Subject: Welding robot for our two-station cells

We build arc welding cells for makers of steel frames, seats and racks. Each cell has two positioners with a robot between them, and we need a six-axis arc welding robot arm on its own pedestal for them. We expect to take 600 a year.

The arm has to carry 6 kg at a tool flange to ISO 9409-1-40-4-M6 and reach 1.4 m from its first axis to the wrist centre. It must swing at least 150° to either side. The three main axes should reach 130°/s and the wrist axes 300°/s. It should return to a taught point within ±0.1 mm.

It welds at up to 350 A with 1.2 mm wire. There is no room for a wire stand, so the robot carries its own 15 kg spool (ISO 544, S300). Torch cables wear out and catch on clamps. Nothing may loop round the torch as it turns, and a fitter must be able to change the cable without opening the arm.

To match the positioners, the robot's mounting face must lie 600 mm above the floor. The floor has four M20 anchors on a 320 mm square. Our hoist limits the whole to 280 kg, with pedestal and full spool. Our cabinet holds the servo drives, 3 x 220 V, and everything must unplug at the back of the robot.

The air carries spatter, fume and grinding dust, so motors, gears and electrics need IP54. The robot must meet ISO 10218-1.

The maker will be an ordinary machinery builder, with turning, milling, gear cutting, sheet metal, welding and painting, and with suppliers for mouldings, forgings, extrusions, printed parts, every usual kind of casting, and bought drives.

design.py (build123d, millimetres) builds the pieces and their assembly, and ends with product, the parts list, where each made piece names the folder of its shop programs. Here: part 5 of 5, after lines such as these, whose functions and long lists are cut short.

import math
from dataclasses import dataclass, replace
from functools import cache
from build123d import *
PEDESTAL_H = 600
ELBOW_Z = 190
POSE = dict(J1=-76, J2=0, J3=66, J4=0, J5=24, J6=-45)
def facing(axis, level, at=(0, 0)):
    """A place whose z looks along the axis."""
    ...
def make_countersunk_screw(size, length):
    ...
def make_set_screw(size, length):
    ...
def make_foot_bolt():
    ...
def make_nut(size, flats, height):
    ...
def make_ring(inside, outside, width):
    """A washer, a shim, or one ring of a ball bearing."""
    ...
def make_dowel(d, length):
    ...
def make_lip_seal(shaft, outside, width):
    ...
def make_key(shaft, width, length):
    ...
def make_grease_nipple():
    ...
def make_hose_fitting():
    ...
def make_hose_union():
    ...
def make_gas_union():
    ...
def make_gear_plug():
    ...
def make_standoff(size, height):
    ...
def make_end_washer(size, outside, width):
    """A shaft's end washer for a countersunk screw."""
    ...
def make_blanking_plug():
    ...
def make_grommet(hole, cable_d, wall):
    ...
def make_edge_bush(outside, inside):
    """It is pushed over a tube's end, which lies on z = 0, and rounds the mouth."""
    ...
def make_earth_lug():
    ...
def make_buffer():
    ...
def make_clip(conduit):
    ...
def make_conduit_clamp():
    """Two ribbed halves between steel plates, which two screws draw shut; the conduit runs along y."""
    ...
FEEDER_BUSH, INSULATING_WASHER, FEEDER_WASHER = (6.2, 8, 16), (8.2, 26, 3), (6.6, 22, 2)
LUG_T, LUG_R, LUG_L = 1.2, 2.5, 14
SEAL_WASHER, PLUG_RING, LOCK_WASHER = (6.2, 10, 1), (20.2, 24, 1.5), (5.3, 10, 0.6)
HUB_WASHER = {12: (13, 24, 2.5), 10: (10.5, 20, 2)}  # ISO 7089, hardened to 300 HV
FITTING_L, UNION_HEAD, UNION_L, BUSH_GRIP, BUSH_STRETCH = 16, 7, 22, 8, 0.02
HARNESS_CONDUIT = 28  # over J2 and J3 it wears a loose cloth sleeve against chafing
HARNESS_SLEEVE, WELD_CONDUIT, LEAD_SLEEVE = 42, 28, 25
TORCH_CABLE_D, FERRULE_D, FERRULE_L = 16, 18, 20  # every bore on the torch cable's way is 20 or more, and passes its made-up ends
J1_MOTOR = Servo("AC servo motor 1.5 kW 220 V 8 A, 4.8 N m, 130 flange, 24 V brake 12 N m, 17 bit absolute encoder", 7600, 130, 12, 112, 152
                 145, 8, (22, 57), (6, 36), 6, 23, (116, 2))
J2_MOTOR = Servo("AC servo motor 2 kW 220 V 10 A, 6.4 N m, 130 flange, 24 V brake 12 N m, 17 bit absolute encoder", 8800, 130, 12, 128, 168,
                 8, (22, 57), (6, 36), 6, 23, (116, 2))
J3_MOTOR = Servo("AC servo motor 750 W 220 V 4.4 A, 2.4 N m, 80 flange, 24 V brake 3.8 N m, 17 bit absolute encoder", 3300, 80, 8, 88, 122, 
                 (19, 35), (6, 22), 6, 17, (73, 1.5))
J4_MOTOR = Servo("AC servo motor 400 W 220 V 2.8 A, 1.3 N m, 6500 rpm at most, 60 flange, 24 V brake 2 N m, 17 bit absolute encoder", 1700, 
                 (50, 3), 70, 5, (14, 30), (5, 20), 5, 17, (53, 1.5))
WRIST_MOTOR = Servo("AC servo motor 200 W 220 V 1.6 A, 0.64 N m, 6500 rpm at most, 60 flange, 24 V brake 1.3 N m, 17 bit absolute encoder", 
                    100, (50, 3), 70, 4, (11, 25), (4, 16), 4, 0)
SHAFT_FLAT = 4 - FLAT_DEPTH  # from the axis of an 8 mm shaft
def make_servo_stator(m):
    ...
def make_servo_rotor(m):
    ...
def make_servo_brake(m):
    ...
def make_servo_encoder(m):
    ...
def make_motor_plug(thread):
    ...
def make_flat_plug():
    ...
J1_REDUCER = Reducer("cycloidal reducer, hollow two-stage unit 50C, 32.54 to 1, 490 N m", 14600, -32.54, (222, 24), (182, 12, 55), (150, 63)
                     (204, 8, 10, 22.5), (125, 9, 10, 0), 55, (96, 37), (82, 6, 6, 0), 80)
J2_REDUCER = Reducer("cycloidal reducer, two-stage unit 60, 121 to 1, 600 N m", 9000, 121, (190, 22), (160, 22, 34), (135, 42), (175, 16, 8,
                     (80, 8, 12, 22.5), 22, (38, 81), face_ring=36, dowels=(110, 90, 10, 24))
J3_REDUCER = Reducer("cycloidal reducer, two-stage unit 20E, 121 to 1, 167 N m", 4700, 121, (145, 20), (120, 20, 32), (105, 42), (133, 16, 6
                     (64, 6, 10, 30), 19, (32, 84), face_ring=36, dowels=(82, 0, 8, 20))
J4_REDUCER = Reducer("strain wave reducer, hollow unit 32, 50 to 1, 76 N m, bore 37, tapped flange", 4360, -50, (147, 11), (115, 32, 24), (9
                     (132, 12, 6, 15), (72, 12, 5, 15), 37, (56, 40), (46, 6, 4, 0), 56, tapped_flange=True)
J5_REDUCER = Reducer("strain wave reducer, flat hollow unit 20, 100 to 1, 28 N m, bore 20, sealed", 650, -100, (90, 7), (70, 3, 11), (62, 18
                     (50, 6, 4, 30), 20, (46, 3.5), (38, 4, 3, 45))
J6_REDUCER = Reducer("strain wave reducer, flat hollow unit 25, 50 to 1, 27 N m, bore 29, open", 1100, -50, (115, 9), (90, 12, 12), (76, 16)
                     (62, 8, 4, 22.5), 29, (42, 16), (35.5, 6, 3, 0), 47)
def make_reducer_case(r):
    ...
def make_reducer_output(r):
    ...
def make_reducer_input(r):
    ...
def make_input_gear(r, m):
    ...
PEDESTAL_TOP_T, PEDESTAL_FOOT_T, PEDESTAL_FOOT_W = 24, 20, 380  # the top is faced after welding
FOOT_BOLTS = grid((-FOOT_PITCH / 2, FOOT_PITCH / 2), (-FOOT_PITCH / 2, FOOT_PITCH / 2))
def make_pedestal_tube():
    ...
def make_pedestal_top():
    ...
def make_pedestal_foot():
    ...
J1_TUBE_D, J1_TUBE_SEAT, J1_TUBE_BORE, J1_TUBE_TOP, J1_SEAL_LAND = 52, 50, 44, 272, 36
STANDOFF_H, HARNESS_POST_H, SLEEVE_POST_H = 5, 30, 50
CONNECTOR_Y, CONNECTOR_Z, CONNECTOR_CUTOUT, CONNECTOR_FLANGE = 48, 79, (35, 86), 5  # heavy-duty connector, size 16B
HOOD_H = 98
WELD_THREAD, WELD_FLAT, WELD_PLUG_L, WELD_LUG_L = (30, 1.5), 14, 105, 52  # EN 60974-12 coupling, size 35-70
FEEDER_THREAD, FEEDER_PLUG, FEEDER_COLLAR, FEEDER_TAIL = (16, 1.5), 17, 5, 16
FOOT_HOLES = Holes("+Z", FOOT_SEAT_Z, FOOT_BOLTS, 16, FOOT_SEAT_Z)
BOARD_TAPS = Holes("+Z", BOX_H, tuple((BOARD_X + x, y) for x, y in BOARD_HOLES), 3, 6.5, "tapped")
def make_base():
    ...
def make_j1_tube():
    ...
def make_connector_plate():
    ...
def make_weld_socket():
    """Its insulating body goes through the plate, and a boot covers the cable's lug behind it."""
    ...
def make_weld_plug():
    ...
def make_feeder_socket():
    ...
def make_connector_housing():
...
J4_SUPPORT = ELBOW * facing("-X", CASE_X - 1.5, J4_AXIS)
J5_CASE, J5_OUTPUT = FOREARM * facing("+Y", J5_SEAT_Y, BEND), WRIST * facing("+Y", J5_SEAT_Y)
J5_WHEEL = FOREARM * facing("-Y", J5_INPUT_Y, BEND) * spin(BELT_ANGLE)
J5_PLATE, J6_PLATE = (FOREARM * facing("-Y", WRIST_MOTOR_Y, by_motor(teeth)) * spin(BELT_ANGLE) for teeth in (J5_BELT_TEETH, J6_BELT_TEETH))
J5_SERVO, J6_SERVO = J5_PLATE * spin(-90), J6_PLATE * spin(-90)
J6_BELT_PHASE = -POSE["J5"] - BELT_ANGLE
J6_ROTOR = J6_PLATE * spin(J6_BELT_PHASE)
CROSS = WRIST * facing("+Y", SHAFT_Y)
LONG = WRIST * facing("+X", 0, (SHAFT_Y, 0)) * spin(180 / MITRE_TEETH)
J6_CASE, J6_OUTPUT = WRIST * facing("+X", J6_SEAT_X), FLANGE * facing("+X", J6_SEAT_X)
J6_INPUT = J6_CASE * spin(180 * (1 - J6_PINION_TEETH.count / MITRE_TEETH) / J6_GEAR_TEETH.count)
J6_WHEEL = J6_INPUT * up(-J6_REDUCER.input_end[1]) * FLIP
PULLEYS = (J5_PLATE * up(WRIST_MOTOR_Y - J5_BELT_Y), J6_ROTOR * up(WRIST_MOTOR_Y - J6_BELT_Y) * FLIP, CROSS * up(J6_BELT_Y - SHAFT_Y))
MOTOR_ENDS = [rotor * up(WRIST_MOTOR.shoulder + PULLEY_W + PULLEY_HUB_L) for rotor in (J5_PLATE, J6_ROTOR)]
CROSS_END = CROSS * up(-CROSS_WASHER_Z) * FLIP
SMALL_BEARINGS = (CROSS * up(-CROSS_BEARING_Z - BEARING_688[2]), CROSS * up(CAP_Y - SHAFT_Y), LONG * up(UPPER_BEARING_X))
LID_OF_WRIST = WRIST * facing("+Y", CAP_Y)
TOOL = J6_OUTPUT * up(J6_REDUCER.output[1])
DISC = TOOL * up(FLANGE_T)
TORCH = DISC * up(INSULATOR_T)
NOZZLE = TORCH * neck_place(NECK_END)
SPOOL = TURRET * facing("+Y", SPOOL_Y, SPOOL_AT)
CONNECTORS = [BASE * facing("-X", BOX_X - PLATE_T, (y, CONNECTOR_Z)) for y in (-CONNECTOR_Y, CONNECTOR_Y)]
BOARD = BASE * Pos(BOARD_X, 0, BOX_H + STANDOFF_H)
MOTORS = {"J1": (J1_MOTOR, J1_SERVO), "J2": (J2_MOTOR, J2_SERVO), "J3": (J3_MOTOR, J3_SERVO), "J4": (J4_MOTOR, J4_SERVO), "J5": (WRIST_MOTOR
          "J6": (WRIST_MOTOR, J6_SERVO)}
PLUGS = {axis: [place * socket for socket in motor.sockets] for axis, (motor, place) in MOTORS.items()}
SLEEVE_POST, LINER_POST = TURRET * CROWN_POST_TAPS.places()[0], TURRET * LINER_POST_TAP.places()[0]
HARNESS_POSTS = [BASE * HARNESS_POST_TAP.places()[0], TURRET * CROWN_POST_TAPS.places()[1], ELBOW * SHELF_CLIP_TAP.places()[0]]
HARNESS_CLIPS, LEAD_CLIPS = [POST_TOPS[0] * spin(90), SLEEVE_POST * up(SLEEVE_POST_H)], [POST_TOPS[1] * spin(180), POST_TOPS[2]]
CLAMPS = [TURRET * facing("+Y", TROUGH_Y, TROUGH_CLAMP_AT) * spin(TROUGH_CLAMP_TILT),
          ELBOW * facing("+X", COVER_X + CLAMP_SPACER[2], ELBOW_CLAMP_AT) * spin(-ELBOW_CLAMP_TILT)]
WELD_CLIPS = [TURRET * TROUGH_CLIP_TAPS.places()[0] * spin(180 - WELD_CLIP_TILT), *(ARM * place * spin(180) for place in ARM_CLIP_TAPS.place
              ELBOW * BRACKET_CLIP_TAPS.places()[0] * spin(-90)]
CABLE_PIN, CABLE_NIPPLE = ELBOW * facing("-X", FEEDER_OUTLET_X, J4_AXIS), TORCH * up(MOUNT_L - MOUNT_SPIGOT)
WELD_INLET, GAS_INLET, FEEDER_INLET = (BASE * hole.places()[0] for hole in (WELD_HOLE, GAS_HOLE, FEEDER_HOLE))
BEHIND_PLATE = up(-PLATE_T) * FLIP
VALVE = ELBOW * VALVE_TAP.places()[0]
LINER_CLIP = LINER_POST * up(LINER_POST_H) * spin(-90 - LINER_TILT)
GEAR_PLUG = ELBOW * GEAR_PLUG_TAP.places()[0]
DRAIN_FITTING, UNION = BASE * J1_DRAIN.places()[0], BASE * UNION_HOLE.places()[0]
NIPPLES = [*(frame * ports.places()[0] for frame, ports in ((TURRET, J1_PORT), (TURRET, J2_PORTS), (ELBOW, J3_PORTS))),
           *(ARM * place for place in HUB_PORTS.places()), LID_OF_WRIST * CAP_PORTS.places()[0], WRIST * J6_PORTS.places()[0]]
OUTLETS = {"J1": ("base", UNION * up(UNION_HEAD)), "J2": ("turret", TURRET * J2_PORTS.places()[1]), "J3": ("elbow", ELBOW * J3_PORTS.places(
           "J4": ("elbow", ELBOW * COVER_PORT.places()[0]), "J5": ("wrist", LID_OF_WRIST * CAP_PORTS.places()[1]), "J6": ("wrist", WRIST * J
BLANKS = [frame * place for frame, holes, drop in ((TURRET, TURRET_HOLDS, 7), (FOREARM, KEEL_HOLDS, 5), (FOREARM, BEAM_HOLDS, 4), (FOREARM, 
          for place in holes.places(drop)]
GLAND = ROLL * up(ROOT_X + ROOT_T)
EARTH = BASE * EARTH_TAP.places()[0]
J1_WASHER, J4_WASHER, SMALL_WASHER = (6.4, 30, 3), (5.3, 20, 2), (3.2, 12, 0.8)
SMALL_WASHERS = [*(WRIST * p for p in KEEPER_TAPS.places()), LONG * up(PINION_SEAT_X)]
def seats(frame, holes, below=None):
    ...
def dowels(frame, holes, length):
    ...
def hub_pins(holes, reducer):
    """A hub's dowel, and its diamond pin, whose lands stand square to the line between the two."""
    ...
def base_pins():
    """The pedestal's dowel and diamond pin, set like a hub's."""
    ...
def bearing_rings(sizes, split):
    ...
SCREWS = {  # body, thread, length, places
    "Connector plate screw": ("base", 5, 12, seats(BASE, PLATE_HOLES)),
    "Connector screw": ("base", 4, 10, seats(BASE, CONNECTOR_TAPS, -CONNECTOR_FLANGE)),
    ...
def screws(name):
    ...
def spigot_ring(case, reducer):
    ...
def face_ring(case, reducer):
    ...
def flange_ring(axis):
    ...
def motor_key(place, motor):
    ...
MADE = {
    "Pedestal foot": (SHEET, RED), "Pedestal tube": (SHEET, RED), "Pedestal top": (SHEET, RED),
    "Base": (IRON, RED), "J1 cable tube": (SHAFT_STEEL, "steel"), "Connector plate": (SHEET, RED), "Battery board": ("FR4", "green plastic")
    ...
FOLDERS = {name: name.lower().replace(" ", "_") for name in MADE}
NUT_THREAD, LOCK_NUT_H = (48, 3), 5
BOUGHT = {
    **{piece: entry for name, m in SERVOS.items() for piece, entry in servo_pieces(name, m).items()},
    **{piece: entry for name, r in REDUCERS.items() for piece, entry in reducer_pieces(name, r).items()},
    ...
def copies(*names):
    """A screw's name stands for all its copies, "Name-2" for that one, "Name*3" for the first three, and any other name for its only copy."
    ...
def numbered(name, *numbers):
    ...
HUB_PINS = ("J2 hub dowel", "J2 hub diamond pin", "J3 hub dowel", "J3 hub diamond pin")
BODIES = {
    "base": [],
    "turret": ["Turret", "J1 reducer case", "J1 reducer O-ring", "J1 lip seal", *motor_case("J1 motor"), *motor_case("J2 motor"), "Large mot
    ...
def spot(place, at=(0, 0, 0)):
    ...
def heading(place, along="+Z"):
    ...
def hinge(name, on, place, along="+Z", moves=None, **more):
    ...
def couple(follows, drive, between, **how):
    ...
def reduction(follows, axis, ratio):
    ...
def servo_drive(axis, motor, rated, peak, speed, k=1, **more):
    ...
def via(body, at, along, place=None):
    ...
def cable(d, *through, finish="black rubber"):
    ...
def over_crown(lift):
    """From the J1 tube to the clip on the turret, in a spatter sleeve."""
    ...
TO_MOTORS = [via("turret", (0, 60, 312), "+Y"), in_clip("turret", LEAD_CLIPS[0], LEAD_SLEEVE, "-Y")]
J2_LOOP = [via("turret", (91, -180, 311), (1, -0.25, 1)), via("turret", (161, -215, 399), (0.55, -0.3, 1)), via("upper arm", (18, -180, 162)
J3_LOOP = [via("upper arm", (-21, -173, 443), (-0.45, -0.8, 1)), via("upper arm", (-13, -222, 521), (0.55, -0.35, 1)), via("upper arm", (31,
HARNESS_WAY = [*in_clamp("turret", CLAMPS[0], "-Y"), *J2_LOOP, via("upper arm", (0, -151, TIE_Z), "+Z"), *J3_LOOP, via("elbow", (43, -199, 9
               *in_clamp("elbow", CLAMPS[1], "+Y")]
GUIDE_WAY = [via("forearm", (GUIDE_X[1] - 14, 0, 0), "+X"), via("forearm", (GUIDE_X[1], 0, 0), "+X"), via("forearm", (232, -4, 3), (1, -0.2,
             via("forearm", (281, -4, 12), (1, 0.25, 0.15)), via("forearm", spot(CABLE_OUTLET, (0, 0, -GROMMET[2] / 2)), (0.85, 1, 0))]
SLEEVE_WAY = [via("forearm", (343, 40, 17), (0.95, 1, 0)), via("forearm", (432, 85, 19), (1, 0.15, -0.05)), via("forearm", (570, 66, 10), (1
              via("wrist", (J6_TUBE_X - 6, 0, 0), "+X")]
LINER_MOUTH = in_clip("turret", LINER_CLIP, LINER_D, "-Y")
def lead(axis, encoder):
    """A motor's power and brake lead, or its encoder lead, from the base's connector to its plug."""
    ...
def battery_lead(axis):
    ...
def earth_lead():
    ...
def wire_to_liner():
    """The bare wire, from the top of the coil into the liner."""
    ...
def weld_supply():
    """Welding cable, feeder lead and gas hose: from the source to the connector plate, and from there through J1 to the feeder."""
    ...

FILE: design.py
def all_cables():
    return [
        *(lead(axis, encoder) for axis in MOTORS for encoder in (0, 1)), *map(battery_lead, MOTORS), earth_lead(), *weld_supply(),
        cable(HARNESS_CONDUIT, *HARNESS_WAY, finish="black plastic"), *(cable(HARNESS_SLEEVE, *loop, finish="black plastic") for loop in (J2_LOOP, J3_LOOP)),
        cable(HARNESS_SLEEVE, *over_crown(0)), cable(LEAD_SLEEVE, *TO_MOTORS),
        cable(6, via("base", (0, 0, FITTING_L), "+Z", DRAIN_FITTING), via("base", (-36, -46, 36), (-1, -0.1, 0)), via("base", (-160, -36, 36), (-1, 0.3, 0)),
              via("base", (0, 0, -UNION_L), "+Z", UNION), finish="clear"),
        *(cable(20, via("base", (0, 0, HOOD_H + 26), "+Z", place), via("base", (x, y, 0), "-Z"), via("base", (x - 8, y, 130 - PEDESTAL_H), "-Z"),
                via("base", (x - 250, y + 60, 10 - PEDESTAL_H), (-1, 0.3, 0)))
          for place, x, y in zip(CONNECTORS, (-470, -470), (-CONNECTOR_Y, CONNECTOR_Y))),
        wire_to_liner(),
        cable(LINER_D, LINER_MOUTH, via("turret", (-385, 210, 655), (0, -1, 0.2)), via("turret", (-345, 0, 725), (0.15, -1, 0.25)),
              via("turret", (-300, -270, 860), (0.2, -0.1, 1)), via("turret", (-130, -124, 1227), (0.5, 0.4, 0.8)),
              via("turret", (70, 0, 1425), (1, 0.1, 0)), via("elbow", (FEEDER_INLET_X, 0, ELBOW_Z), "+X")),
        cable(TORCH_CABLE_D, via("elbow", (0, 0, -FERRULE_L), "-Z", CABLE_PIN), *GUIDE_WAY, *SLEEVE_WAY, via("flange", (0, 0, -FERRULE_L), "+Z", CABLE_NIPPLE)),
        cable(GUIDE_HOSE, *GUIDE_WAY, SLEEVE_WAY[0], finish="black plastic"), cable(34, *SLEEVE_WAY, finish="#1c1f33 plastic"),
    ]


def loads(names):
    """The copies that a step puts; "@name" is a group."""
    return [copy for name in names for copy in ([name] if name[0] == "@" else copies(name))]


def put(place, along, travel, *names, **more):
    return {"put": loads(names), "from": heading(place, along), "travel": travel, **more}


def put_round(place, *names, moves):
    """By several straight moves, from its place outward."""
    return {"put": loads(names), "path": [[round(v * travel, 4) for v in heading(place, along)] for along, travel in moves]}


def first(*names):
    return {"put": copies(*names)}


def screwed(*names):
    """Each set of screws goes in along its own axis."""
    return [put(SCREWS[name][3][0], "+Z", SCREWS[name][2] + 2, name) for name in names]


def group(name, *steps):
    return {"group": name, "steps": list(steps)}


def unit(name, k=1):
    return [f"{name} {part}-{k}" for part in (("case", "output", "input") if "reducer" in name else ("stator", "rotor", "brake", "encoder"))]


def sealed_reducer(axis, place):
    return [first(*unit(f"{axis} reducer")), put(place, "-Z", 100, f"{axis} reducer O-ring"), put(place, "+Z", 5, f"{axis} reducer face ring")]


def keyed_motor(axis, place, key):
    return [first(*unit(f"{axis} motor")), put(place, "+X", 12, key)]


def wrist_motor(axis, k, plate, rotor):
    return group(f"{axis} motor", first(*unit("Wrist motor", k)), put(rotor, "+X", 8, f"Wrist motor key-{k}"),
                 put(plate, "+Z", 30, f"Motor plate-{k}"), *screwed(f"{axis} motor screw"),
                 put(plate, "+Z", 30, f"Pulley-{k}"), put(plate, "+Z", 5, f"Motor end washer-{k}"), put(plate, "+Z", 14, f"Motor end screw-{k}"),
                 put(PLUGS[axis][0], "+Z", 8, *numbered("Flat plug", 2 * k - 1, 2 * k)), *screwed(f"{axis} plug screw"))


def bearing(name, k=1):
    return f"{name} inner ring-{k}", f"{name} outer ring-{k}"


def clip_on(clip, screw, place):
    return [put(place, "+Z", 10, clip), put(place, "+Z", 16, screw)]


def aim(**angles):
    return {axis: angle - POSE[axis] for axis, angle in angles.items()}


if __name__ == "__main__":
    assembly = Compound(children=[
        make_pedestal_foot(),  # Pedestal foot-1
        up(PEDESTAL_FOOT_T) * make_pedestal_tube(),  # Pedestal tube-1
        up(PEDESTAL_H - PEDESTAL_TOP_T) * make_pedestal_top(),  # Pedestal top-1
        base_pins()[0],  # Base dowel-1
        base_pins()[1],  # Base diamond pin-1
        BASE * make_base(),  # Base-1
        *[place * make_ring(17, 30, 3) for place in seats(BASE, FOOT_HOLES)],  # Foot washer
        *[place * make_foot_bolt() for place in seats(BASE, FOOT_HOLES, -3)],  # Foot bolt
        BASE * make_j1_tube(),  # J1 cable tube-1
        BASE * up(J1_TUBE_TOP) * make_edge_bush(J1_TUBE_SEAT, J1_TUBE_BORE),  # J1 edge bush-1
        BASE * make_connector_plate(),  # Connector plate-1
        DRAIN_FITTING * make_hose_fitting(),  # Hose fitting-1
        UNION * make_hose_union(),  # Hose union-1
        GAS_INLET * make_gas_union(),  # Gas union-1
        *[place * BEHIND_PLATE * make_nut(10, 16, 8.4) for place in (UNION, GAS_INLET)],  # Union nut
        WELD_INLET * make_weld_socket(),  # Welding socket-1
        WELD_INLET * make_weld_plug(),  # Welding plug-1
        WELD_INLET * BEHIND_PLATE * make_nut(WELD_THREAD[0], 36, LOCK_NUT_H),  # Welding socket nut-1
        FEEDER_INLET * make_feeder_socket(),  # Feeder socket-1
        FEEDER_INLET * BEHIND_PLATE * make_nut(FEEDER_THREAD[0], 20, LOCK_NUT_H),  # Feeder socket nut-1
        *[place * make_connector_housing() for place in CONNECTORS],  # Connector housing
        *[place * make_connector_hood() for place in CONNECTORS],  # Connector hood
        *[place * make_standoff(3, STANDOFF_H) for place in seats(BASE, BOARD_TAPS)],  # Standoff
        BOARD * make_battery_board(),  # Battery board-1
        BASE * make_battery_lid(),  # Battery lid-1
        BASE * make_stop_block(),  # Stop block-1
        BASE * make_stop_pad(),  # Stop pad-1
        EARTH * make_earth_lug(),  # Earth lug-1

        EARTH * up(LUG_T) * make_ring(*LOCK_WASHER),  # Lock washer-1
        *[place * make_standoff(6, HARNESS_POST_H) for place in HARNESS_POSTS],  # Harness post
        *screws("Connector plate screw"),  # Connector plate screw
        *screws("Connector screw"),  # Connector screw
        *screws("Board screw"),  # Board screw
        *screws("Battery lid screw"),  # Battery lid screw
        *screws("Stop block screw"),  # Stop block screw
        *screws("Earth screw"),  # Earth screw
        *screws("Base clip screw"),  # Base clip screw
        J1_CASE * make_reducer_case(J1_REDUCER),  # J1 reducer case-1
        J1_OUTPUT * make_reducer_output(J1_REDUCER),  # J1 reducer output-1
        J1_CASE * make_reducer_input(J1_REDUCER),  # J1 reducer input-1
        spigot_ring(J1_CASE, J1_REDUCER),  # J1 reducer O-ring-1
        face_ring(J1_CASE, J1_REDUCER),  # J1 reducer face ring-1
        J1_WHEEL * make_centre_gear(),  # Centre gear-1
        TURRET * make_turret(),  # Turret-1
        TURRET * up(J1_SEAL_Z + J1_SEAL[2]) * FLIP * make_lip_seal(*J1_SEAL),  # J1 lip seal-1
        J1_SERVO * make_servo_stator(J1_MOTOR),  # J1 motor stator-1
        J1_SERVO * make_servo_rotor(J1_MOTOR),  # J1 motor rotor-1
        J1_SERVO * make_servo_brake(J1_MOTOR),  # J1 motor brake-1
        J1_SERVO * make_servo_encoder(J1_MOTOR),  # J1 motor encoder-1
        motor_key(J1_SERVO, J1_MOTOR),  # Large motor key-1
        flange_ring("J1"),  # Large motor O-ring-1
        J1_SERVO * up(J1_MOTOR.shoulder) * make_j1_pinion(),  # J1 pinion-1
        J1_SERVO * up(J1_MOTOR.shoulder + J1_PINION_TEETH.end) * make_ring(*J1_WASHER),  # J1 pinion washer-1
        *screws("J1 carrier screw"),  # J1 carrier screw
        *screws("J1 case screw"),  # J1 case screw
        TURRET * make_stop_dog(),  # J1 stop dog-1
        *screws("Dog screw"),  # Dog screw
        *screws("Centre gear screw"),  # Centre gear screw
        *screws("J1 pinion screw"),  # J1 pinion screw
        *screws("J1 motor screw"),  # J1 motor screw
        J2_CASE * make_reducer_case(J2_REDUCER),  # J2 reducer case-1
        J2_OUTPUT * make_reducer_output(J2_REDUCER),  # J2 reducer output-1
        J2_INPUT * make_input_gear(J2_REDUCER, J2_MOTOR),  # J2 reducer input-1
        spigot_ring(J2_CASE, J2_REDUCER),  # J2 reducer O-ring-1
        face_ring(J2_CASE, J2_REDUCER),  # J2 reducer face ring-1
        J2_SERVO * make_servo_stator(J2_MOTOR),  # J2 motor stator-1
        J2_SERVO * make_servo_rotor(J2_MOTOR),  # J2 motor rotor-1
        J2_SERVO * make_servo_brake(J2_MOTOR),  # J2 motor brake-1
        J2_SERVO * make_servo_encoder(J2_MOTOR),  # J2 motor encoder-1
        motor_key(J2_SERVO, J2_MOTOR),  # Large motor key-2
        flange_ring("J2"),  # Large motor O-ring-2
        *[place * make_motor_plug(J1_MOTOR.socket) for place in PLUGS["J1"] + PLUGS["J2"]],  # Large plug
        ARM * make_upper_arm(),  # Upper arm-1
        *[place * make_buffer() for holes in BUFFER_TAPS for place in seats(ARM, holes)],  # Buffer
        hub_pins(J2_HUB_DOWELS, J2_REDUCER)[0],  # J2 hub dowel-1
        hub_pins(J2_HUB_DOWELS, J2_REDUCER)[1],  # J2 hub diamond pin-1
        hub_pins(J3_HUB_DOWELS, J3_REDUCER)[0],  # J3 hub dowel-1
        hub_pins(J3_HUB_DOWELS, J3_REDUCER)[1],  # J3 hub diamond pin-1
        *[place * make_ring(*HUB_WASHER[12]) for place in seats(ARM, J2_HUB_HOLES)],  # J2 hub washer
        *[place * make_ring(*HUB_WASHER[10]) for place in seats(ARM, J3_HUB_HOLES)],  # J3 hub washer
        *screws("J2 case screw"),  # J2 case screw
        *screws("J2 motor screw"),  # J2 motor screw
        *screws("J2 input screw"),  # J2 input screw
        *screws("J2 hub screw"),  # J2 hub screw
        J3_CASE * make_reducer_case(J3_REDUCER),  # J3 reducer case-1
        J3_OUTPUT * make_reducer_output(J3_REDUCER),  # J3 reducer output-1
        J3_INPUT * make_input_gear(J3_REDUCER, J3_MOTOR),  # J3 reducer input-1
        spigot_ring(J3_CASE, J3_REDUCER),  # J3 reducer O-ring-1
        face_ring(J3_CASE, J3_REDUCER),  # J3 reducer face ring-1
        J3_SERVO * make_servo_stator(J3_MOTOR),  # J3 motor stator-1
        J3_SERVO * make_servo_rotor(J3_MOTOR),  # J3 motor rotor-1
        J3_SERVO * make_servo_brake(J3_MOTOR),  # J3 motor brake-1
        J3_SERVO * make_servo_encoder(J3_MOTOR),  # J3 motor encoder-1
        motor_key(J3_SERVO, J3_MOTOR),  # J3 motor key-1
        flange_ring("J3"),  # J3 motor O-ring-1
        ELBOW * make_elbow(),  # Elbow housing-1
        GEAR_PLUG * make_ring(*PLUG_RING),  # Plug sealing ring-1
        GEAR_PLUG * up(PLUG_RING[2]) * make_gear_plug(),  # Gear case plug-1
        *[place * make_ring(*SEAL_WASHER) for place in seats(ELBOW, J4_CASE_HOLES)],  # Sealing washer
        *screws("J3 hub screw"),  # J3 hub screw
        *screws("J3 case screw"),  # J3 case screw
        *screws("J3 motor screw"),  # J3 motor screw
        *screws("J3 input screw"),  # J3 input screw
        J4_CASE * make_reducer_case(J4_REDUCER),  # J4 reducer case-1
        ROLL * up(J4_SEAT_X) * make_reducer_output(J4_REDUCER),  # J4 reducer output-1
        J4_CASE * make_reducer_input(J4_REDUCER),  # J4 reducer input-1
        spigot_ring(J4_CASE, J4_REDUCER),  # J4 reducer O-ring-1
        face_ring(J4_CASE, J4_REDUCER),  # J4 reducer face ring-1
        J4_WHEEL * make_j4_gear(),  # J4 gear-1
        ELBOW * make_gear_cover(),  # Gear cover-1
        *dowels(ELBOW, COVER_DOWELS, 20),  # Gear cover dowel
        J4_SUPPORT * bearing_rings(J4_BEARING, (40.8, 41.2))[0],  # J4 bearing inner ring-1
        J4_SUPPORT * bearing_rings(J4_BEARING, (40.8, 41.2))[1],  # J4 bearing outer ring-1
        J4_SUPPORT * up(J4_BEARING[2] + J4_SEAL[2]) * FLIP * make_lip_seal(*J4_SEAL),  # J4 lip seal-1
        J4_SERVO * make_servo_stator(J4_MOTOR),  # J4 motor stator-1
        J4_ROTOR * make_servo_rotor(J4_MOTOR),  # J4 motor rotor-1
        J4_SERVO * make_servo_brake(J4_MOTOR),  # J4 motor brake-1
        J4_SERVO * make_servo_encoder(J4_MOTOR),  # J4 motor encoder-1
        motor_key(J4_ROTOR, J4_MOTOR),  # J4 motor key-1
        flange_ring("J4"),  # J4 motor O-ring-1
        J4_ROTOR * up(J4_MOTOR.shoulder) * make_j4_pinion(),  # J4 pinion-1
        J4_ROTOR * up(J4_MOTOR.shoulder + J4_PINION_TEETH.end) * make_ring(*J4_WASHER),  # J4 pinion washer-1
        ROLL * make_j4_flange(),  # J4 flange-1
        ROLL * make_j4_tube(),  # J4 cable tube-1
        ROLL * up(J4_TUBE_X[0]) * FLIP * make_edge_bush(J4_BEARING[0], J4_TUBE_BORE),  # J4 edge bush-1
        ROLL * ROOT_DOWEL.places(11)[0] * make_dowel(6, 20),  # Forearm dowel-1
        FOREARM * make_forearm(),  # Forearm-1
        FOREARM * make_belt_cover(),  # Belt cover-1
        GLAND * make_cable_gland(),  # Cable gland-1
        ROLL * make_guide_tube(),  # Guide tube-1
        *screws("J4 case screw"),  # J4 case screw
        *screws("J4 gear screw"),  # J4 gear screw
        *screws("J4 pinion screw"),  # J4 pinion screw
        *screws("J4 motor screw"),  # J4 motor screw
        *screws("Gear cover screw"),  # Gear cover screw
        *screws("J4 flange screw"),  # J4 flange screw
        *screws("Forearm screw"),  # Forearm screw
        *screws("Forearm front screw"),  # Forearm front screw
        *screws("Belt cover screw"),  # Belt cover screw
        J5_SERVO * make_servo_stator(WRIST_MOTOR),  # Wrist motor stator-1
        J5_PLATE * make_servo_rotor(WRIST_MOTOR),  # Wrist motor rotor-1
        J5_SERVO * make_servo_brake(WRIST_MOTOR),  # Wrist motor brake-1
        J5_SERVO * make_servo_encoder(WRIST_MOTOR),  # Wrist motor encoder-1
        J6_SERVO * make_servo_stator(WRIST_MOTOR),  # Wrist motor stator-2
        J6_ROTOR * make_servo_rotor(WRIST_MOTOR),  # Wrist motor rotor-2
        J6_SERVO * make_servo_brake(WRIST_MOTOR),  # Wrist motor brake-2
        J6_SERVO * make_servo_encoder(WRIST_MOTOR),  # Wrist motor encoder-2
        *[place * make_motor_plug(J3_MOTOR.socket) for place in (*PLUGS["J3"], *PLUGS["J4"], FEEDER_INLET * up(FEEDER_COLLAR))],  # Small plug
        *[place * make_flat_plug() for place in PLUGS["J5"] + PLUGS["J6"]],  # Flat plug
        *screws("J5 plug screw"),  # J5 plug screw
        *screws("J6 plug screw"),  # J6 plug screw
        *[place * make_motor_plate() for place in (J5_PLATE, J6_PLATE)],  # Motor plate
        *[motor_key(rotor, WRIST_MOTOR) for rotor in (J5_PLATE, J6_ROTOR)],  # Wrist motor key
        *[place * make_motor_pulley() for place in PULLEYS[:2]],  # Pulley
        *[place * make_end_washer(*MOTOR_END_WASHER) for place in MOTOR_ENDS],  # Motor end washer
        *[place * up(MOTOR_END_WASHER[2]) * make_countersunk_screw(4, 12) for place in MOTOR_ENDS],  # Motor end screw
        PULLEYS[2] * make_cross_pulley(),  # Cross shaft pulley-1
        PULLEYS[2] * up(PULLEY_W / 2) * make_ring(*PULLEY_RING),  # Pulley ring-1
        CROSS * up(PULLEY_KEY_Z) * make_key(8, *PULLEY_KEY),  # Pulley key-1
        CROSS_END * make_end_washer(*CROSS_END_WASHER),  # Cross shaft washer-1
        CROSS_END * up(CROSS_END_WASHER[2]) * make_countersunk_screw(3, 10),  # Cross shaft screw-1
        PULLEYS[0] * make_belt(J5_BELT_TEETH, 0),  # J5 belt-1
        J6_PLATE * up(WRIST_MOTOR_Y - J6_BELT_Y) * make_belt(J6_BELT_TEETH, J6_BELT_PHASE),  # J6 belt-1
        J5_CASE * make_reducer_case(J5_REDUCER),  # J5 reducer case-1
        J5_OUTPUT * make_reducer_output(J5_REDUCER),  # J5 reducer output-1
        J5_CASE * spin(-BELT_ANGLE) * make_reducer_input(J5_REDUCER),  # J5 reducer input-1
        J5_WHEEL * make_j5_pulley(),  # J5 pulley-1
        J5_WHEEL * up(J5_PULLEY_L) * make_ring(*BELT_FLANGE),  # Belt flange-1
        J5_WHEEL * up(CROSS_SEAL[2] - 3) * FLIP * make_lip_seal(*CROSS_SEAL),  # Cross shaft lip seal-1
        *[place * make_countersunk_screw(3, 8) for place in seats(J5_WHEEL, J5_PULLEY_HOLES)],  # J5 pulley screw
        *screws("J5 motor screw"),  # J5 motor screw
        *screws("J6 motor screw"),  # J6 motor screw
        *screws("Motor plate screw"),  # Motor plate screw
        *screws("J5 case screw"),  # J5 case screw
        *screws("J5 output screw"),  # J5 output screw
        WRIST * make_wrist_body(),  # Wrist body-1
        LID_OF_WRIST * make_wrist_cap(),  # Wrist cap-1
        CROSS * make_cross_shaft(),  # Cross shaft-1
        LONG * make_wrist_shaft(),  # Wrist shaft-1
        *[place * make_mitre_gear() for place in (CROSS, LONG)],  # Mitre gear
        *[place * facing("+X", SHAFT_FLAT + 4, MITRE_TAP.points[0]) * make_set_screw(3, 4) for place in (CROSS, LONG)],  # Mitre set screw
        *[place * up(MITRE_KEY_Z) * spin(180) * make_key(8, *WRIST_KEY) for place in (CROSS, LONG)],  # Mitre key
        *[place * up(MITRE_BACK) * make_ring(*MITRE_SHIM) for place in (CROSS, LONG)],  # Mitre shim
        LONG * up(MITRE_BACK + MITRE_SHIM[2]) * make_ring(*MITRE_SPACER),  # Mitre spacer-1
        *[place * bearing_rings(BEARING_688, (10.6, 11))[0] for place in SMALL_BEARINGS],  # Shaft bearing inner ring
        *[place * bearing_rings(BEARING_688, (10.6, 11))[1] for place in SMALL_BEARINGS],  # Shaft bearing outer ring
        LONG * up(LOWER_BEARING_X) * bearing_rings(BEARING_698, (11.5, 12))[0],  # Pinion bearing inner ring-1
        LONG * up(LOWER_BEARING_X) * bearing_rings(BEARING_698, (11.5, 12))[1],  # Pinion bearing outer ring-1
        LONG * up(WRIST_KEY_Z) * make_key(8, *WRIST_KEY),  # J6 pinion key-1
        LONG * up(GEAR_ROOM_X) * make_j6_pinion(),  # J6 pinion-1
        *[place * make_ring(*SMALL_WASHER) for place in SMALL_WASHERS],  # Small washer
        J6_WHEEL * make_j6_gear(),  # J6 gear-1
        WRIST * facing("+X", 0) * make_j6_tube(),  # J6 cable tube-1
        WRIST * facing("-X", J6_TUBE_X) * make_edge_bush(J6_TUBE_SEAT, J6_TUBE_BORE - 1),  # J6 edge bush-1
        WRIST * make_ring_plate(),  # Ring plate-1
        J6_CASE * make_reducer_case(J6_REDUCER),  # J6 reducer case-1
        J6_OUTPUT * make_reducer_output(J6_REDUCER),  # J6 reducer output-1
        J6_INPUT * make_reducer_input(J6_REDUCER),  # J6 reducer input-1
        spigot_ring(J6_CASE, J6_REDUCER),  # J6 reducer O-ring-1
        face_ring(J6_CASE, J6_REDUCER),  # J6 reducer face ring-1
        TOOL * make_tool_flange(),  # Tool flange-1
        TOOL * up(J6_SEAL_Z) * FLIP * make_lip_seal(*J6_SEAL),  # J6 lip seal-1
        *dowels(TOOL, TOOL_DOWEL, 12),  # Tool dowel
        *screws("Wrist cap screw"),  # Wrist cap screw
        *screws("Keeper screw"),  # Keeper screw
        *screws("J6 pinion screw"),  # J6 pinion screw
        *screws("J6 gear screw"),  # J6 gear screw
        *screws("Ring plate screw"),  # Ring plate screw
        *screws("J6 case screw"),  # J6 case screw
        *screws("Tool flange screw"),  # Tool flange screw
        *[place * make_grease_nipple() for place in NIPPLES],  # Grease nipple
        *screws("J1 outlet screw"),  # J1 outlet screw
        *screws("J2 outlet screw"),  # J2 outlet screw
        *screws("J3 outlet screw"),  # J3 outlet screw
        *screws("J4 outlet screw"),  # J4 outlet screw
        *screws("J5 outlet screw"),  # J5 outlet screw
        *screws("J6 outlet screw"),  # J6 outlet screw
        *[place * make_blanking_plug() for place in BLANKS],  # Blanking plug
        FOREARM * CABLE_OUTLET * make_grommet(*GROMMET),  # Grommet-1
        *[place * FLIP * make_ring(*FEEDER_BUSH) for place in seats(ELBOW, FEEDER_HOLES, -INSULATING_WASHER[2])],  # Insulating bush
        *[place * make_ring(*INSULATING_WASHER) for place in seats(ELBOW, FEEDER_HOLES)],  # Insulating washer
        *[place * make_ring(*FEEDER_WASHER) for place in seats(ELBOW, FEEDER_HOLES, -INSULATING_WASHER[2])],  # Feeder washer
        DISC * make_insulator(),  # Insulating disc-1
        *[place * make_ring(*DISC_WASHER) for place in seats(DISC, DISC_SEATS, DISC_SEATS.depth)],  # Disc washer
        *dowels(DISC, MOUNT_DOWEL, 12),  # Torch dowel
        TORCH * make_torch_mount(),  # Torch mount-1
        *dowels(TORCH, SENSOR_DOWEL, 12),  # Sensor dowel
        TORCH * make_shock_sensor(),  # Shock sensor-1
        CABLE_NIPPLE * make_cable_end(*NIPPLE),  # Torch cable nipple-1
        CABLE_PIN * make_cable_end(*POWER_PIN),  # Torch cable pin-1
        TORCH * make_torch_neck(),  # Torch neck-1
        NOZZLE * make_gas_nozzle(),  # Gas nozzle-1
        NOZZLE * make_contact_tip(),  # Contact tip-1
        ELBOW * make_feeder_shelf(),  # Feeder shelf-1
        ELBOW * make_feeder_pad(),  # Feeder pad-1
        ELBOW * make_feeder_body(),  # Feeder body-1
        ELBOW * make_feeder_motor(),  # Feeder motor-1
        ELBOW * Pos(*KNOB_AT, KNOB_Z) * make_feeder_knob(),  # Feeder knob-1
        VALVE * make_gas_valve(),  # Gas valve-1
        ELBOW * make_feed_roll(),  # Feed roll-1
        TURRET * make_trough_plate(),  # Trough plate-1
        TURRET * make_spool_bracket(),  # Spool bracket-1
        SPOOL * make_spool_spindle(),  # Spool spindle-1
        SPOOL * make_spool_hub(),  # Spool hub-1
        SPOOL * up(REEL_Z) * make_reel(),  # Reel-1
        SPOOL * up(REEL_Z) * make_wire_coil(),  # Wire coil-1
        SPOOL * up(HUB_END) * make_spool_nut(),  # Spool nut-1
        ELBOW * make_conduit_bracket(),  # Conduit bracket-1
        *[place * make_conduit_clamp() for place in CLAMPS],  # Conduit clamp
        *[place * make_ring(*CLAMP_SPACER) for place in seats(ELBOW, BRACKET_CLIP_TAPS)[1:]],  # Clamp spacer
        *[place * make_clip(HARNESS_SLEEVE) for place in HARNESS_CLIPS],  # Harness clip
        *[place * make_clip(WELD_CONDUIT) for place in WELD_CLIPS],  # Weld conduit clip
        LINER_POST * make_standoff(6, LINER_POST_H),  # Liner post-1
        LINER_CLIP * make_clip(LINER_D),  # Liner clip-1
        SLEEVE_POST * make_standoff(6, SLEEVE_POST_H),  # Sleeve post-1
        *[place * make_clip(LEAD_SLEEVE) for place in LEAD_CLIPS],  # Lead clip
        *screws("Disc screw"),  # Disc screw
        *screws("Torch screw"),  # Torch screw
        *screws("Shelf screw"),  # Shelf screw
        *screws("Feeder screw"),  # Feeder screw
        *screws("Feed motor screw"),  # Feed motor screw
        *screws("Trough plate screw"),  # Trough plate screw
        *screws("Spool bracket screw"),  # Spool bracket screw
        *screws("Spindle screw"),  # Spindle screw
        *screws("Turret clip screw"),  # Turret clip screw
        *screws("Arm clip screw"),  # Arm clip screw
        *screws("Shelf clip screw"),  # Shelf clip screw
        *screws("Bracket clip screw"),  # Bracket clip screw
        *screws("Conduit bracket screw"),  # Conduit bracket screw
        *screws("Trough clamp screw"),  # Trough clamp screw
        *screws("Elbow clamp screw"),  # Elbow clamp screw
        *screws("Cable pin screw"),  # Cable pin screw
        *screws("Sensor screw"),  # Sensor screw
    ])

    product = {
        "name": "Six-axis arc welding robot, 6 kg, 1.4 m, on its pedestal",
        "yearly": 600,
        "pieces": {**{name: dict(folder=FOLDERS[name], material=material, finish=finish, **({"set": True} if name == "J5 pulley" else {}))
                      for name, (material, finish) in MADE.items()},
                   **BOUGHT},
        "bodies": {body: copies(*names, *(name for name, entry in SCREWS.items() if entry[0] == body)) for body, names in BODIES.items()},
        # Gear cover, wrist cap, ring plate, belt cover, and the J5 reducer's output and input lie on a film of flange sealant, which is no piece
        # The slot round J1's stop finger is filled with silicone, which is no piece either
        "joins": [
            ["Pedestal tube-1", "Pedestal foot-1", "weld"], ["Pedestal top-1", "Pedestal tube-1", "weld"],
            ["J1 cable tube-1", "Base-1", "press"], ["J4 cable tube-1", "J4 flange-1", "press"], ["J6 cable tube-1", "Wrist body-1", "press"],
            *([copy, f"{piece}-1", "press"] for name, piece in (
                ("Base dowel", "Pedestal top"), ("Base diamond pin", "Pedestal top"),
                *((name, "Upper arm") for name in HUB_PINS), ("Gear cover dowel*2", "Elbow housing"),
                ("Forearm dowel", "J4 flange"), ("Tool dowel", "Tool flange"), ("Torch dowel", "Insulating disc"), ("J1 edge bush", "J1 cable tube"),
                ("J4 edge bush", "J4 cable tube"), ("J6 edge bush", "J6 cable tube"), ("Cable gland", "Forearm"), ("Cross shaft lip seal", "J5 pulley"),
                ("J6 lip seal", "Tool flange"), ("Sensor dowel", "Torch mount"), ("Guide tube", "Cable gland"), ("Stop pad", "Stop block"))
              for copy in copies(name)),
            # The seats of the pressed rings are k5 on the shafts and M7 in the bores, drawn at or next to their nominal size
            ["J1 lip seal-1", "Turret-1", "press"], ["J4 lip seal-1", "Gear cover-1", "press"], ["J4 bearing outer ring-1", "Gear cover-1", "press"],
            ["J4 bearing inner ring-1", "J4 cable tube-1", "press"],
            ["Shaft bearing outer ring-1", "J5 pulley-1", "press"], ["Shaft bearing inner ring-2", "Cross shaft-1", "press"],
            ["Shaft bearing inner ring-3", "Wrist shaft-1", "press"],
            *([f"Blanking plug-{k + 1}", "Turret-1" if k < len(TURRET_HOLDS.points) else "Forearm-1", "press"] for k in range(len(BLANKS))),
            ["Grommet-1", "Forearm-1", "snap"], ["J5 pulley-1", "Belt flange-1", "stake"],
        ],
        "joints": [
            hinge("J1", "base", TURRET, moves="turret"), hinge("J1 sun", "turret", J1_WHEEL), hinge("J1 rotor", "turret", J1_SERVO, "-Z"),
            hinge("J2", "turret", ARM, "+Y", "upper arm"), hinge("J2 rotor", "turret", J2_SERVO, "-Z"),
            hinge("J3", "upper arm", ELBOW, "+Y", "elbow"), hinge("J3 rotor", "elbow", J3_SERVO, "-Z"),
            hinge("J4", "elbow", FOREARM, "+X", "forearm"), hinge("J4 wave generator", "elbow", J4_CASE), hinge("J4 rotor", "elbow", J4_SERVO),
            hinge("J5", "forearm", WRIST, "+Y", "wrist"), hinge("J5 wave generator", "forearm", J5_CASE), hinge("J5 rotor", "forearm", J5_PLATE, "-Z"),
            hinge("J6", "wrist", FLANGE, "+X", "flange"), hinge("J6 wave generator", "wrist", J6_CASE), hinge("wrist shaft", "wrist", LONG),
            hinge("cross shaft", "wrist", CROSS), hinge("J6 rotor", "forearm", J6_PLATE, "-Z"),
            hinge("feed roll", "elbow", ELBOW * facing("+Y", 0, ROLL_AT)), hinge("spool", "turret", SPOOL, holds_by=["Spool hub-1", "Spool spindle-1"]),
        ],

        "couples": [
            reduction("J1 sun", "J1", -J1_REDUCER.ratio),
            couple("J1 rotor", "J1 sun", ("J1 pinion", "Centre gear"), ratio=-CENTRE_GEAR_TEETH.count / J1_PINION_TEETH.count),
            reduction("J2 rotor", "J2", J2_REDUCER.ratio), reduction("J3 rotor", "J3", -J3_REDUCER.ratio),
            reduction("J4 wave generator", "J4", J4_REDUCER.ratio),
            couple("J4 rotor", "J4 wave generator", ("J4 pinion", "J4 gear"), ratio=-J4_GEAR_TEETH.count / J4_PINION_TEETH.count),
            reduction("J5 wave generator", "J5", J5_REDUCER.ratio), couple("J5 rotor", "J5 wave generator", ("Pulley-1", "J5 pulley"), belt="J5 belt-1"),
            reduction("J6 wave generator", "J6", J6_REDUCER.ratio),
            couple("wrist shaft", "J6 wave generator", ("J6 pinion", "J6 gear"), ratio=-J6_GEAR_TEETH.count / J6_PINION_TEETH.count),
            # The cross shaft lies on J5's axis, so J6's motor also turns one for one with J5, and the controller adds that turn;
            # these couples hold for J5 at rest
            couple("cross shaft", "wrist shaft", ("Mitre gear-1", "Mitre gear-2"), ratio=-1),
            couple("J6 rotor", "cross shaft", ("Pulley-2", "Cross shaft pulley"), belt="J6 belt-1"),
        ],
        # Rated: the motor's torque through its gearing at 65 to 80%, or the reducer's rating if that is less; of the wrist motors' torque, 0.3 N m
        # is first taken off for the reducer's drag. At full speed J4's motor turns 5060 rpm, J5's 5830 and J6's 5550.
        # The drives in the cabinet limit the current to the peak and trip on overload.
        "drives": [
            servo_drive("J1", "J1 motor", 440, 1225, 150), servo_drive("J2", "J2 motor", 600, 1500, 160), servo_drive("J3", "J3 motor", 167, 412, 170),
            servo_drive("J4", "J4 motor", 76, 216, 330), servo_drive("J5", "Wrist motor", 26, 60, 350),
            servo_drive("J6", "Wrist motor", 12, 36, 550, 2, **{"with": "J5"}),
            dict(joint="feed roll", by=["Feeder motor-1", "Feed roll-1"], rated=3, peak=6, speed=1050, brake=False),
        ],
        "tools": [dict(on="Tool flange-1", at=spot(TOOL, (0, 0, FLANGE_T)), payload_kg=6)],
        # Rails, all from the controller's cabinet, which is left out, by the base's two connectors (16 A a pin; J1 and J2 take two pins a phase):
        #   six servo drives, 3 x 220 V, each by its motor lead: J1 8 A (24 A peak) and J2 10 A (30 A) on 4 x 1.5 mm2, J3 4.4 A (13 A) on 4 x 0.75 mm2,
        #   J4 2.8 A on 4 x 0.5 mm2, J5 and J6 1.6 A (5 A) on 4 x 0.34 mm2 with thin ETFE walls;
        #   brakes, 24 V 4 A in all, one relay output an axis, on a pair in the same lead; the stop buttons and the gate open the drives' contactor
        #   and these relays in two channels;
        #   encoders, 5 V 0.2 A each, with their serial pair to the drive by the encoder lead; 3.6 V 0.1 mA each from the battery board, which has
        #   a fuse for each cell, by six short leads to the signal connector;
        #   earth, 4 mm2 from the power connector to a screw of its own in the base, and a core in each motor lead for the link that carries the motor.
        # From the welding source, by the connector plate's own sockets, the J1 tube and the weld conduit: 350 A on 70 mm2, gas, and the feeder's lead
        # (motor 24 V 5 A, encoder, gas valve 24 V 0.3 A, shock sensor's contact); the leads beside them are screened. The torch cable carries current,
        # gas, wire and the shock sensor's pair from the feeder to the torch; the current returns by the work's own lead.
        "cables": all_cables(),
        "order": [
            group("base", first("Base"), put(BASE, "+Z", 100, "J1 cable tube"), put_round(BASE, "Stop block", moves=(("-Z", 32), ("-X", 110))),
                  *screwed("Stop block screw"), put(BASE, "+Z", 20, "Stop pad"),
                  put(BASE, "+Z", 10, "Earth lug"), put(BASE, "+Z", 10, "Lock washer"), *screwed("Earth screw"), put(BASE, "+Z", 10, "Standoff*4"),
                  put(BASE, "+Z", 10, "Battery board"), *screwed("Board screw"), put(BASE, "+Z", 40, "Battery lid"), *screwed("Battery lid screw"),
                  group("turret", first("Turret"), put(TURRET, "-Z", 100, "J1 lip seal"),
                        group("J1 reducer", *sealed_reducer("J1", J1_CASE), put(J1_WHEEL, "+Z", 10, "Centre gear"), *screwed("Centre gear screw")),
                        put(TURRET, "-Z", 70, "@J1 reducer"), *screwed("J1 case screw"), put(TURRET, "-Z", 12, "J1 stop dog"), *screwed("Dog screw")),
                  put(BASE, "+Z", 180, "@turret"), *screwed("J1 carrier screw"), put(BASE, "+Z", 12, "J1 edge bush"), put(BASE, "-Z", 8, "Hose fitting"),
                  put(BASE, "-Z", 12, "Harness post-1"),
                  *clip_on("Harness clip-1", "Base clip screw", HARNESS_CLIPS[0])),
            first("Pedestal foot"), put(BASE, "+Z", 10, "Pedestal tube"), put(BASE, "+Z", 10, "Pedestal top"), put(BASE, "+Z", 15, "Base dowel", "Base diamond pin"),
            put(BASE, "+Z", 20, "@base"),
            *({"put": [f"{name}-{k + 1}"], "path": [[0, 0, lift], [x, y, 0]]} for name, lift in (("Foot washer", 20), ("Foot bolt", 70))
              for k, (x, y) in enumerate(FOOT_BOLTS)),
            group("J1 motor", *keyed_motor("J1", J1_SERVO, "Large motor key-1"), put(J1_SERVO, "+Z", 55, "J1 pinion"),
                  put(J1_SERVO, "+Z", 5, "J1 pinion washer"), *screwed("J1 pinion screw")),
            put(TURRET, "+Z", 30, "Large motor O-ring-1"), put(TURRET, "+Z", 80, "@J1 motor"), *screwed("J1 motor screw"),
            group("J2 reducer", *sealed_reducer("J2", J2_CASE)), put(J2_CASE, "+Z", 90, "@J2 reducer"), *screwed("J2 case screw"),
            group("J2 motor", *keyed_motor("J2", J2_SERVO, "Large motor key-2")), put(J2_SERVO, "-Z", 10, "Large motor O-ring-2"),
            put(J2_SERVO, "-Z", 65, "@J2 motor"), *screwed("J2 motor screw"),
            put(J2_INPUT, "+Z", 90, "J2 input screw"),
            group("upper arm", first("Upper arm"), put(ARM, "+X", 15, "Buffer*2"), put(ARM, "-X", 15, *numbered("Buffer", 3, 4)),
                  put(ARM, "+Y", 20, *HUB_PINS)),
            put(ARM, "-Y", 50, "@upper arm"), put(ARM, "-Y", 40, "J2 hub washer*8"), *screwed("J2 hub screw"),
            group("elbow", first("Elbow housing"), group("J3 reducer", *sealed_reducer("J3", J3_CASE)), put(J3_CASE, "+Z", 90, "@J3 reducer"),
                  *screwed("J3 case screw"),
                  group("J3 motor", *keyed_motor("J3", J3_SERVO, "J3 motor key")), put(J3_SERVO, "-Z", 10, "J3 motor O-ring"),
                  put(J3_SERVO, "-Z", 45, "@J3 motor"), *screwed("J3 motor screw"), put(J3_INPUT, "+Z", 110, "J3 input screw")),
            put(ARM, "+Y", 40, "@elbow"), put(ARM, "-Y", 40, "J3 hub washer*6"), *screwed("J3 hub screw"),
            group("forearm",
                  group("wrist", first("Wrist body"), put(WRIST, "+X", 75, "J6 cable tube"), put_round(WRIST, "J6 edge bush", moves=(("-X", 12), ("+Y", 90))),
                        group("wrist shaft", first("Wrist shaft"), put(LONG, "-Z", 35, *bearing("Shaft bearing", 3)), put(LONG, "-Z", 30, "Mitre spacer"),
                              put(LONG, "-Z", 15, "Mitre shim-2"), put(LONG, "-X", 5, "Mitre key-2"), put(LONG, "+Z", 30, *bearing("Pinion bearing")),
                              put(LONG, "+X", 5, "J6 pinion key")),
                        put(LONG, "+Z", 200, "@wrist shaft"), put_round(WRIST, "Mitre gear-2", moves=(("-X", 12.5), ("+Y", 40))),
                        put(LONG, "+X", 25, "Mitre set screw-2"), put(LONG, "+Z", 30, "Small washer*2"),
                        *screwed("Keeper screw"),
                        put(LONG, "+Z", 30, "J6 pinion"), put(LONG, "+Z", 12, "Small washer-3"), *screwed("J6 pinion screw"), put(LONG, "+Z", 25, "Ring plate"),
                        *screwed("Ring plate screw"),
                        group("J6 reducer", *sealed_reducer("J6", J6_CASE), put(J6_WHEEL, "+Z", 10, "J6 gear"), *screwed("J6 gear screw")),
                        put(J6_CASE, "+Z", 50, "@J6 reducer"), *screwed("J6 case screw"),
                        group("tool flange", first("Tool flange"), put(TOOL, "-Z", 6, "J6 lip seal"), put(TOOL, "+Z", 10, "Tool dowel")),
                        put(TOOL, "+Z", 10, "@tool flange"), *screwed("Tool flange screw")),
                  group("roll", *sealed_reducer("J4", J4_CASE),
                        group("J4 flange", first("J4 flange"), put(ROLL, "-Z", 20, "J4 cable tube"), put(ROLL, "+Z", 15, "Forearm dowel")),
                        put(ROLL, "+Z", 160, "@J4 flange"), *screwed("J4 flange screw")),
                  first("Forearm"), put(ROLL, "-Z", 15, "@roll"), *screwed("Forearm screw", "Forearm front screw"),
                  put_round(FOREARM, "Cable gland", moves=(("+X", 45), ("-Z", 50), ("-Y", 130))),
                  group("J5 pulley", first("J5 pulley"), put(J5_WHEEL, "+Z", 4, "Belt flange"), put(J5_WHEEL, "-Z", 6, "Cross shaft lip seal"),
                        put(J5_WHEEL, "+Z", 8, *bearing("Shaft bearing", 1))),
                  group("J5 reducer", first(*unit("J5 reducer")), put(J5_WHEEL, "+Z", 10, "@J5 pulley"), put(J5_WHEEL, "+Z", 12, "J5 pulley screw*4")),
                  put(J5_CASE, "+Z", 25, "@J5 reducer"), *screwed("J5 case screw"),
                  put(J5_CASE, "+Z", 15, "@wrist"), *screwed("J5 output screw"),
                  group("cross shaft", first("Cross shaft"), put(CROSS, "-X", 5, "Mitre key-1"), put(CROSS, "+Z", 25, "Mitre gear-1"),
                        put(CROSS, "+X", 8, "Mitre set screw-1"), put(CROSS, "+Z", 10, "Mitre shim-1"), put(CROSS, "+Z", 10, *bearing("Shaft bearing", 2))),
                  put(CROSS, "+Z", 90, "@cross shaft"), put(CROSS, "+Z", 10, "Wrist cap"), *screwed("Wrist cap screw"),
                  put(CROSS, "-Z", 15, "Pulley ring"), put_round(CROSS, "Pulley key", moves=(("+X", 3), ("-Z", 15))), put(CROSS, "-Z", 12, "Cross shaft pulley"),
                  put(CROSS, "-Z", 5, "Cross shaft washer"), put(CROSS, "-Z", 12, "Cross shaft screw"),
                  wrist_motor("J5", 1, J5_PLATE, J5_PLATE), put(J5_PLATE, "+Z", 130, "@J5 motor"), wrist_motor("J6", 2, J6_PLATE, J6_ROTOR),
                  put(J6_PLATE, "+Z", 130, "@J6 motor"), *screwed("Motor plate screw"),
                  # The belts are endless: they are slipped over the pulleys, and the motors' plates are then slid back to tension them
                  {"put": ["J5 belt-1"], "in_place": "wound"}, {"put": ["J6 belt-1"], "in_place": "wound"}),
            put(ROLL, "+Z", 170, "@forearm"), put(ELBOW, "-X", 60, "Sealing washer*12"), *screwed("J4 case screw"), put(J4_WHEEL, "+Z", 80, "J4 gear"),
            *screwed("J4 gear screw"),
            put(ELBOW, "-X", 15, "Gear cover dowel*2"), put(ELBOW, "-X", 40, "Gear cover"), *screwed("Gear cover screw"),
            put(ELBOW, "-X", 30, *bearing("J4 bearing")), put(ELBOW, "-X", 20, "J4 lip seal"), put(ELBOW, "-X", 12, "J4 edge bush"),
            put(ELBOW, "-X", 220, "Guide tube"),
            group("J4 motor", *keyed_motor("J4", J4_ROTOR, "J4 motor key"), put(J4_SERVO, "+Z", 30, "J4 pinion"),
                  put(J4_SERVO, "+Z", 5, "J4 pinion washer"), *screwed("J4 pinion screw")),
            put(J4_SERVO, "-Z", 10, "J4 motor O-ring"), put(J4_SERVO, "-Z", 45, "@J4 motor"), *screwed("J4 motor screw"),
            put(ELBOW, "+Z", 25, "Plug sealing ring"), put(ELBOW, "+Z", 30, "Gear case plug"),
            *(put(place, "+Z", 12, f"{name}-{k + 1}") for name, places in (("Grease nipple", NIPPLES), ("Blanking plug", BLANKS))
              for k, place in enumerate(places)),
            put(FOREARM * CABLE_OUTLET, "+Z", 12, "Grommet"),
            group("connector plate", first("Connector plate"), put(BASE, "-X", 15, "Connector housing*2", "Connector hood*2"), *screwed("Connector screw"),
                  put(UNION, "+Z", 25, "Hose union", "Gas union", "Feeder socket"), put(UNION, "+Z", 60, "Welding socket", "Welding plug"),
                  put(UNION, "-Z", 55, "Union nut*2", "Feeder socket nut", "Welding socket nut")),
            put(BASE, "-X", 25, "@connector plate"), *screwed("Connector plate screw", *(f"{axis} outlet screw" for axis in OUTLETS)),
            put(FEEDER_INLET, "+Z", 15, "Small plug-5"),
            put(TURRET, "+Z", 12, "Sleeve post", "Harness post-2"), *clip_on("Harness clip-2", "Turret clip screw-1", HARNESS_CLIPS[1]),
            *clip_on("Lead clip-1", "Turret clip screw-4", LEAD_CLIPS[0]),
            *(put(PLUGS[axis][0], "+Z", 15, *numbered(name, k, k + 1))
              for axis, name, k in (("J1", "Large plug", 1), ("J2", "Large plug", 3), ("J3", "Small plug", 1), ("J4", "Small plug", 3))),
            group("trough plate", first("Trough plate"), put(CLAMPS[0], "+Z", 10, "Conduit clamp-1"), *screwed("Trough clamp screw"),
                  *clip_on("Weld conduit clip-1", "Turret clip screw-2", WELD_CLIPS[0])),
            put(TURRET, "-Y", 60, "@trough plate"), *screwed("Trough plate screw"), put(ARM, "-Y", 10, *numbered("Weld conduit clip", 2, 3)),
            *screwed("Arm clip screw"),
            group("spool bracket", first("Spool bracket"), put(SPOOL, "+Z", 10, "Spool spindle", "Spool hub"), *screwed("Spindle screw"),
                  put(SPOOL, "+Z", 12, "Liner post"), *clip_on("Liner clip", "Turret clip screw-3", LINER_CLIP)),
            put(SPOOL, "+Z", 10, "@spool bracket"), *screwed("Spool bracket screw"), put(SPOOL, "+Z", 130, "Reel", "Wire coil"),
            put(SPOOL, "+Z", 20, "Spool nut"),
            group("conduit bracket", first("Conduit bracket"), *clip_on("Weld conduit clip-4", "Bracket clip screw", WELD_CLIPS[3]),
                  put(CLAMPS[1], "+Z", 10, "Clamp spacer*2"), put(CLAMPS[1], "+Z", 10, "Conduit clamp-2"), *screwed("Elbow clamp screw")),
            put_round(ELBOW, "@conduit bracket", moves=(("-X", 8), ("-Y", 170))), *screwed("Conduit bracket screw"),
            group("shelf", first("Feeder shelf"), put(ELBOW, "+Z", 12, "Harness post-3"), *clip_on("Lead clip-2", "Shelf clip screw", LEAD_CLIPS[1])),
            put(ELBOW, "-X", 150, "@shelf"), *screwed("Shelf screw"),
            put(ELBOW, "+Z", 10, "Feeder pad"),
            group("feeder", first("Feeder body", "Feeder knob"), put(ELBOW, "+Y", 60, "Feeder motor", "Feed roll"), *screwed("Feed motor screw"),
                  put(ELBOW, "+X", 90, "Torch cable pin"), *screwed("Cable pin screw")),
            # The torch cable is pushed through wrist and guide and plugged into the feeder, and both then slide forward
            put(ELBOW, "-X", 220, "@feeder"),
            put(ELBOW, "-Z", 18, "Insulating bush*4"), put(ELBOW, "-Z", 10, "Insulating washer*4"), put(ELBOW, "-Z", 10, "Feeder washer*4"),
            *screwed("Feeder screw"), put(VALVE, "+Z", 20, "Gas valve"),
            put(TOOL, "+Z", 20, "Insulating disc"), put(TOOL, "+Z", 20, "Disc washer*4"), put(TOOL, "+Z", 30, "Disc screw"), put(TOOL, "+Z", 10, "Torch dowel"),
            put(TOOL, "+Z", 10, "Torch mount"), *screwed("Torch screw"), put(TOOL, "+Z", 10, "Sensor dowel"),
            group("torch", first("Shock sensor", "Torch neck", "Gas nozzle", "Contact tip"), put(TOOL, "-Z", 15, "Torch cable nipple")),
            put(TOOL, "+Z", 30, "@torch"), put(TOOL, "+Z", 80, "Sensor screw"), put(FOREARM, "-Y", 15, "Belt cover"), *screwed("Belt cover screw"),
        ],
        "show": [
            {"move": aim(J1=-20, J2=-15, J3=25, J4=0, J5=40, J6=-45), "seconds": 1.2},
            {"move": aim(J1=25, J2=35, J3=25, J4=40, J5=50, J6=0), "seconds": 1.2},
            {"move": {**aim(J1=-15, J2=40, J3=18, J4=-40, J5=50, J6=60), "feed roll": 1800, "spool": -round(1800 * ROLL_D / 2 / COIL_R)}, "seconds": 2.2,
             "steady": True},
            {"move": aim(J1=-50, J2=-10, J3=30, J4=0, J5=-60, J6=-45), "seconds": 0.8},
            {"move": aim(**POSE), "seconds": 0.8},
        ],
        # IP54 holds for motors, plugs, gear cases, and the forearm with its belts, which gland, grommet and cover shut; the cable ways through base,
        # upper arm and the three tubes are open and drain
        "spec": {"grams": 250000, "volts": 220, "ip": 54, "mates": [["Tool flange-1", "PCD 40"]]},
        "stands": False,
        "mounted": ["Pedestal foot-1"],
    }
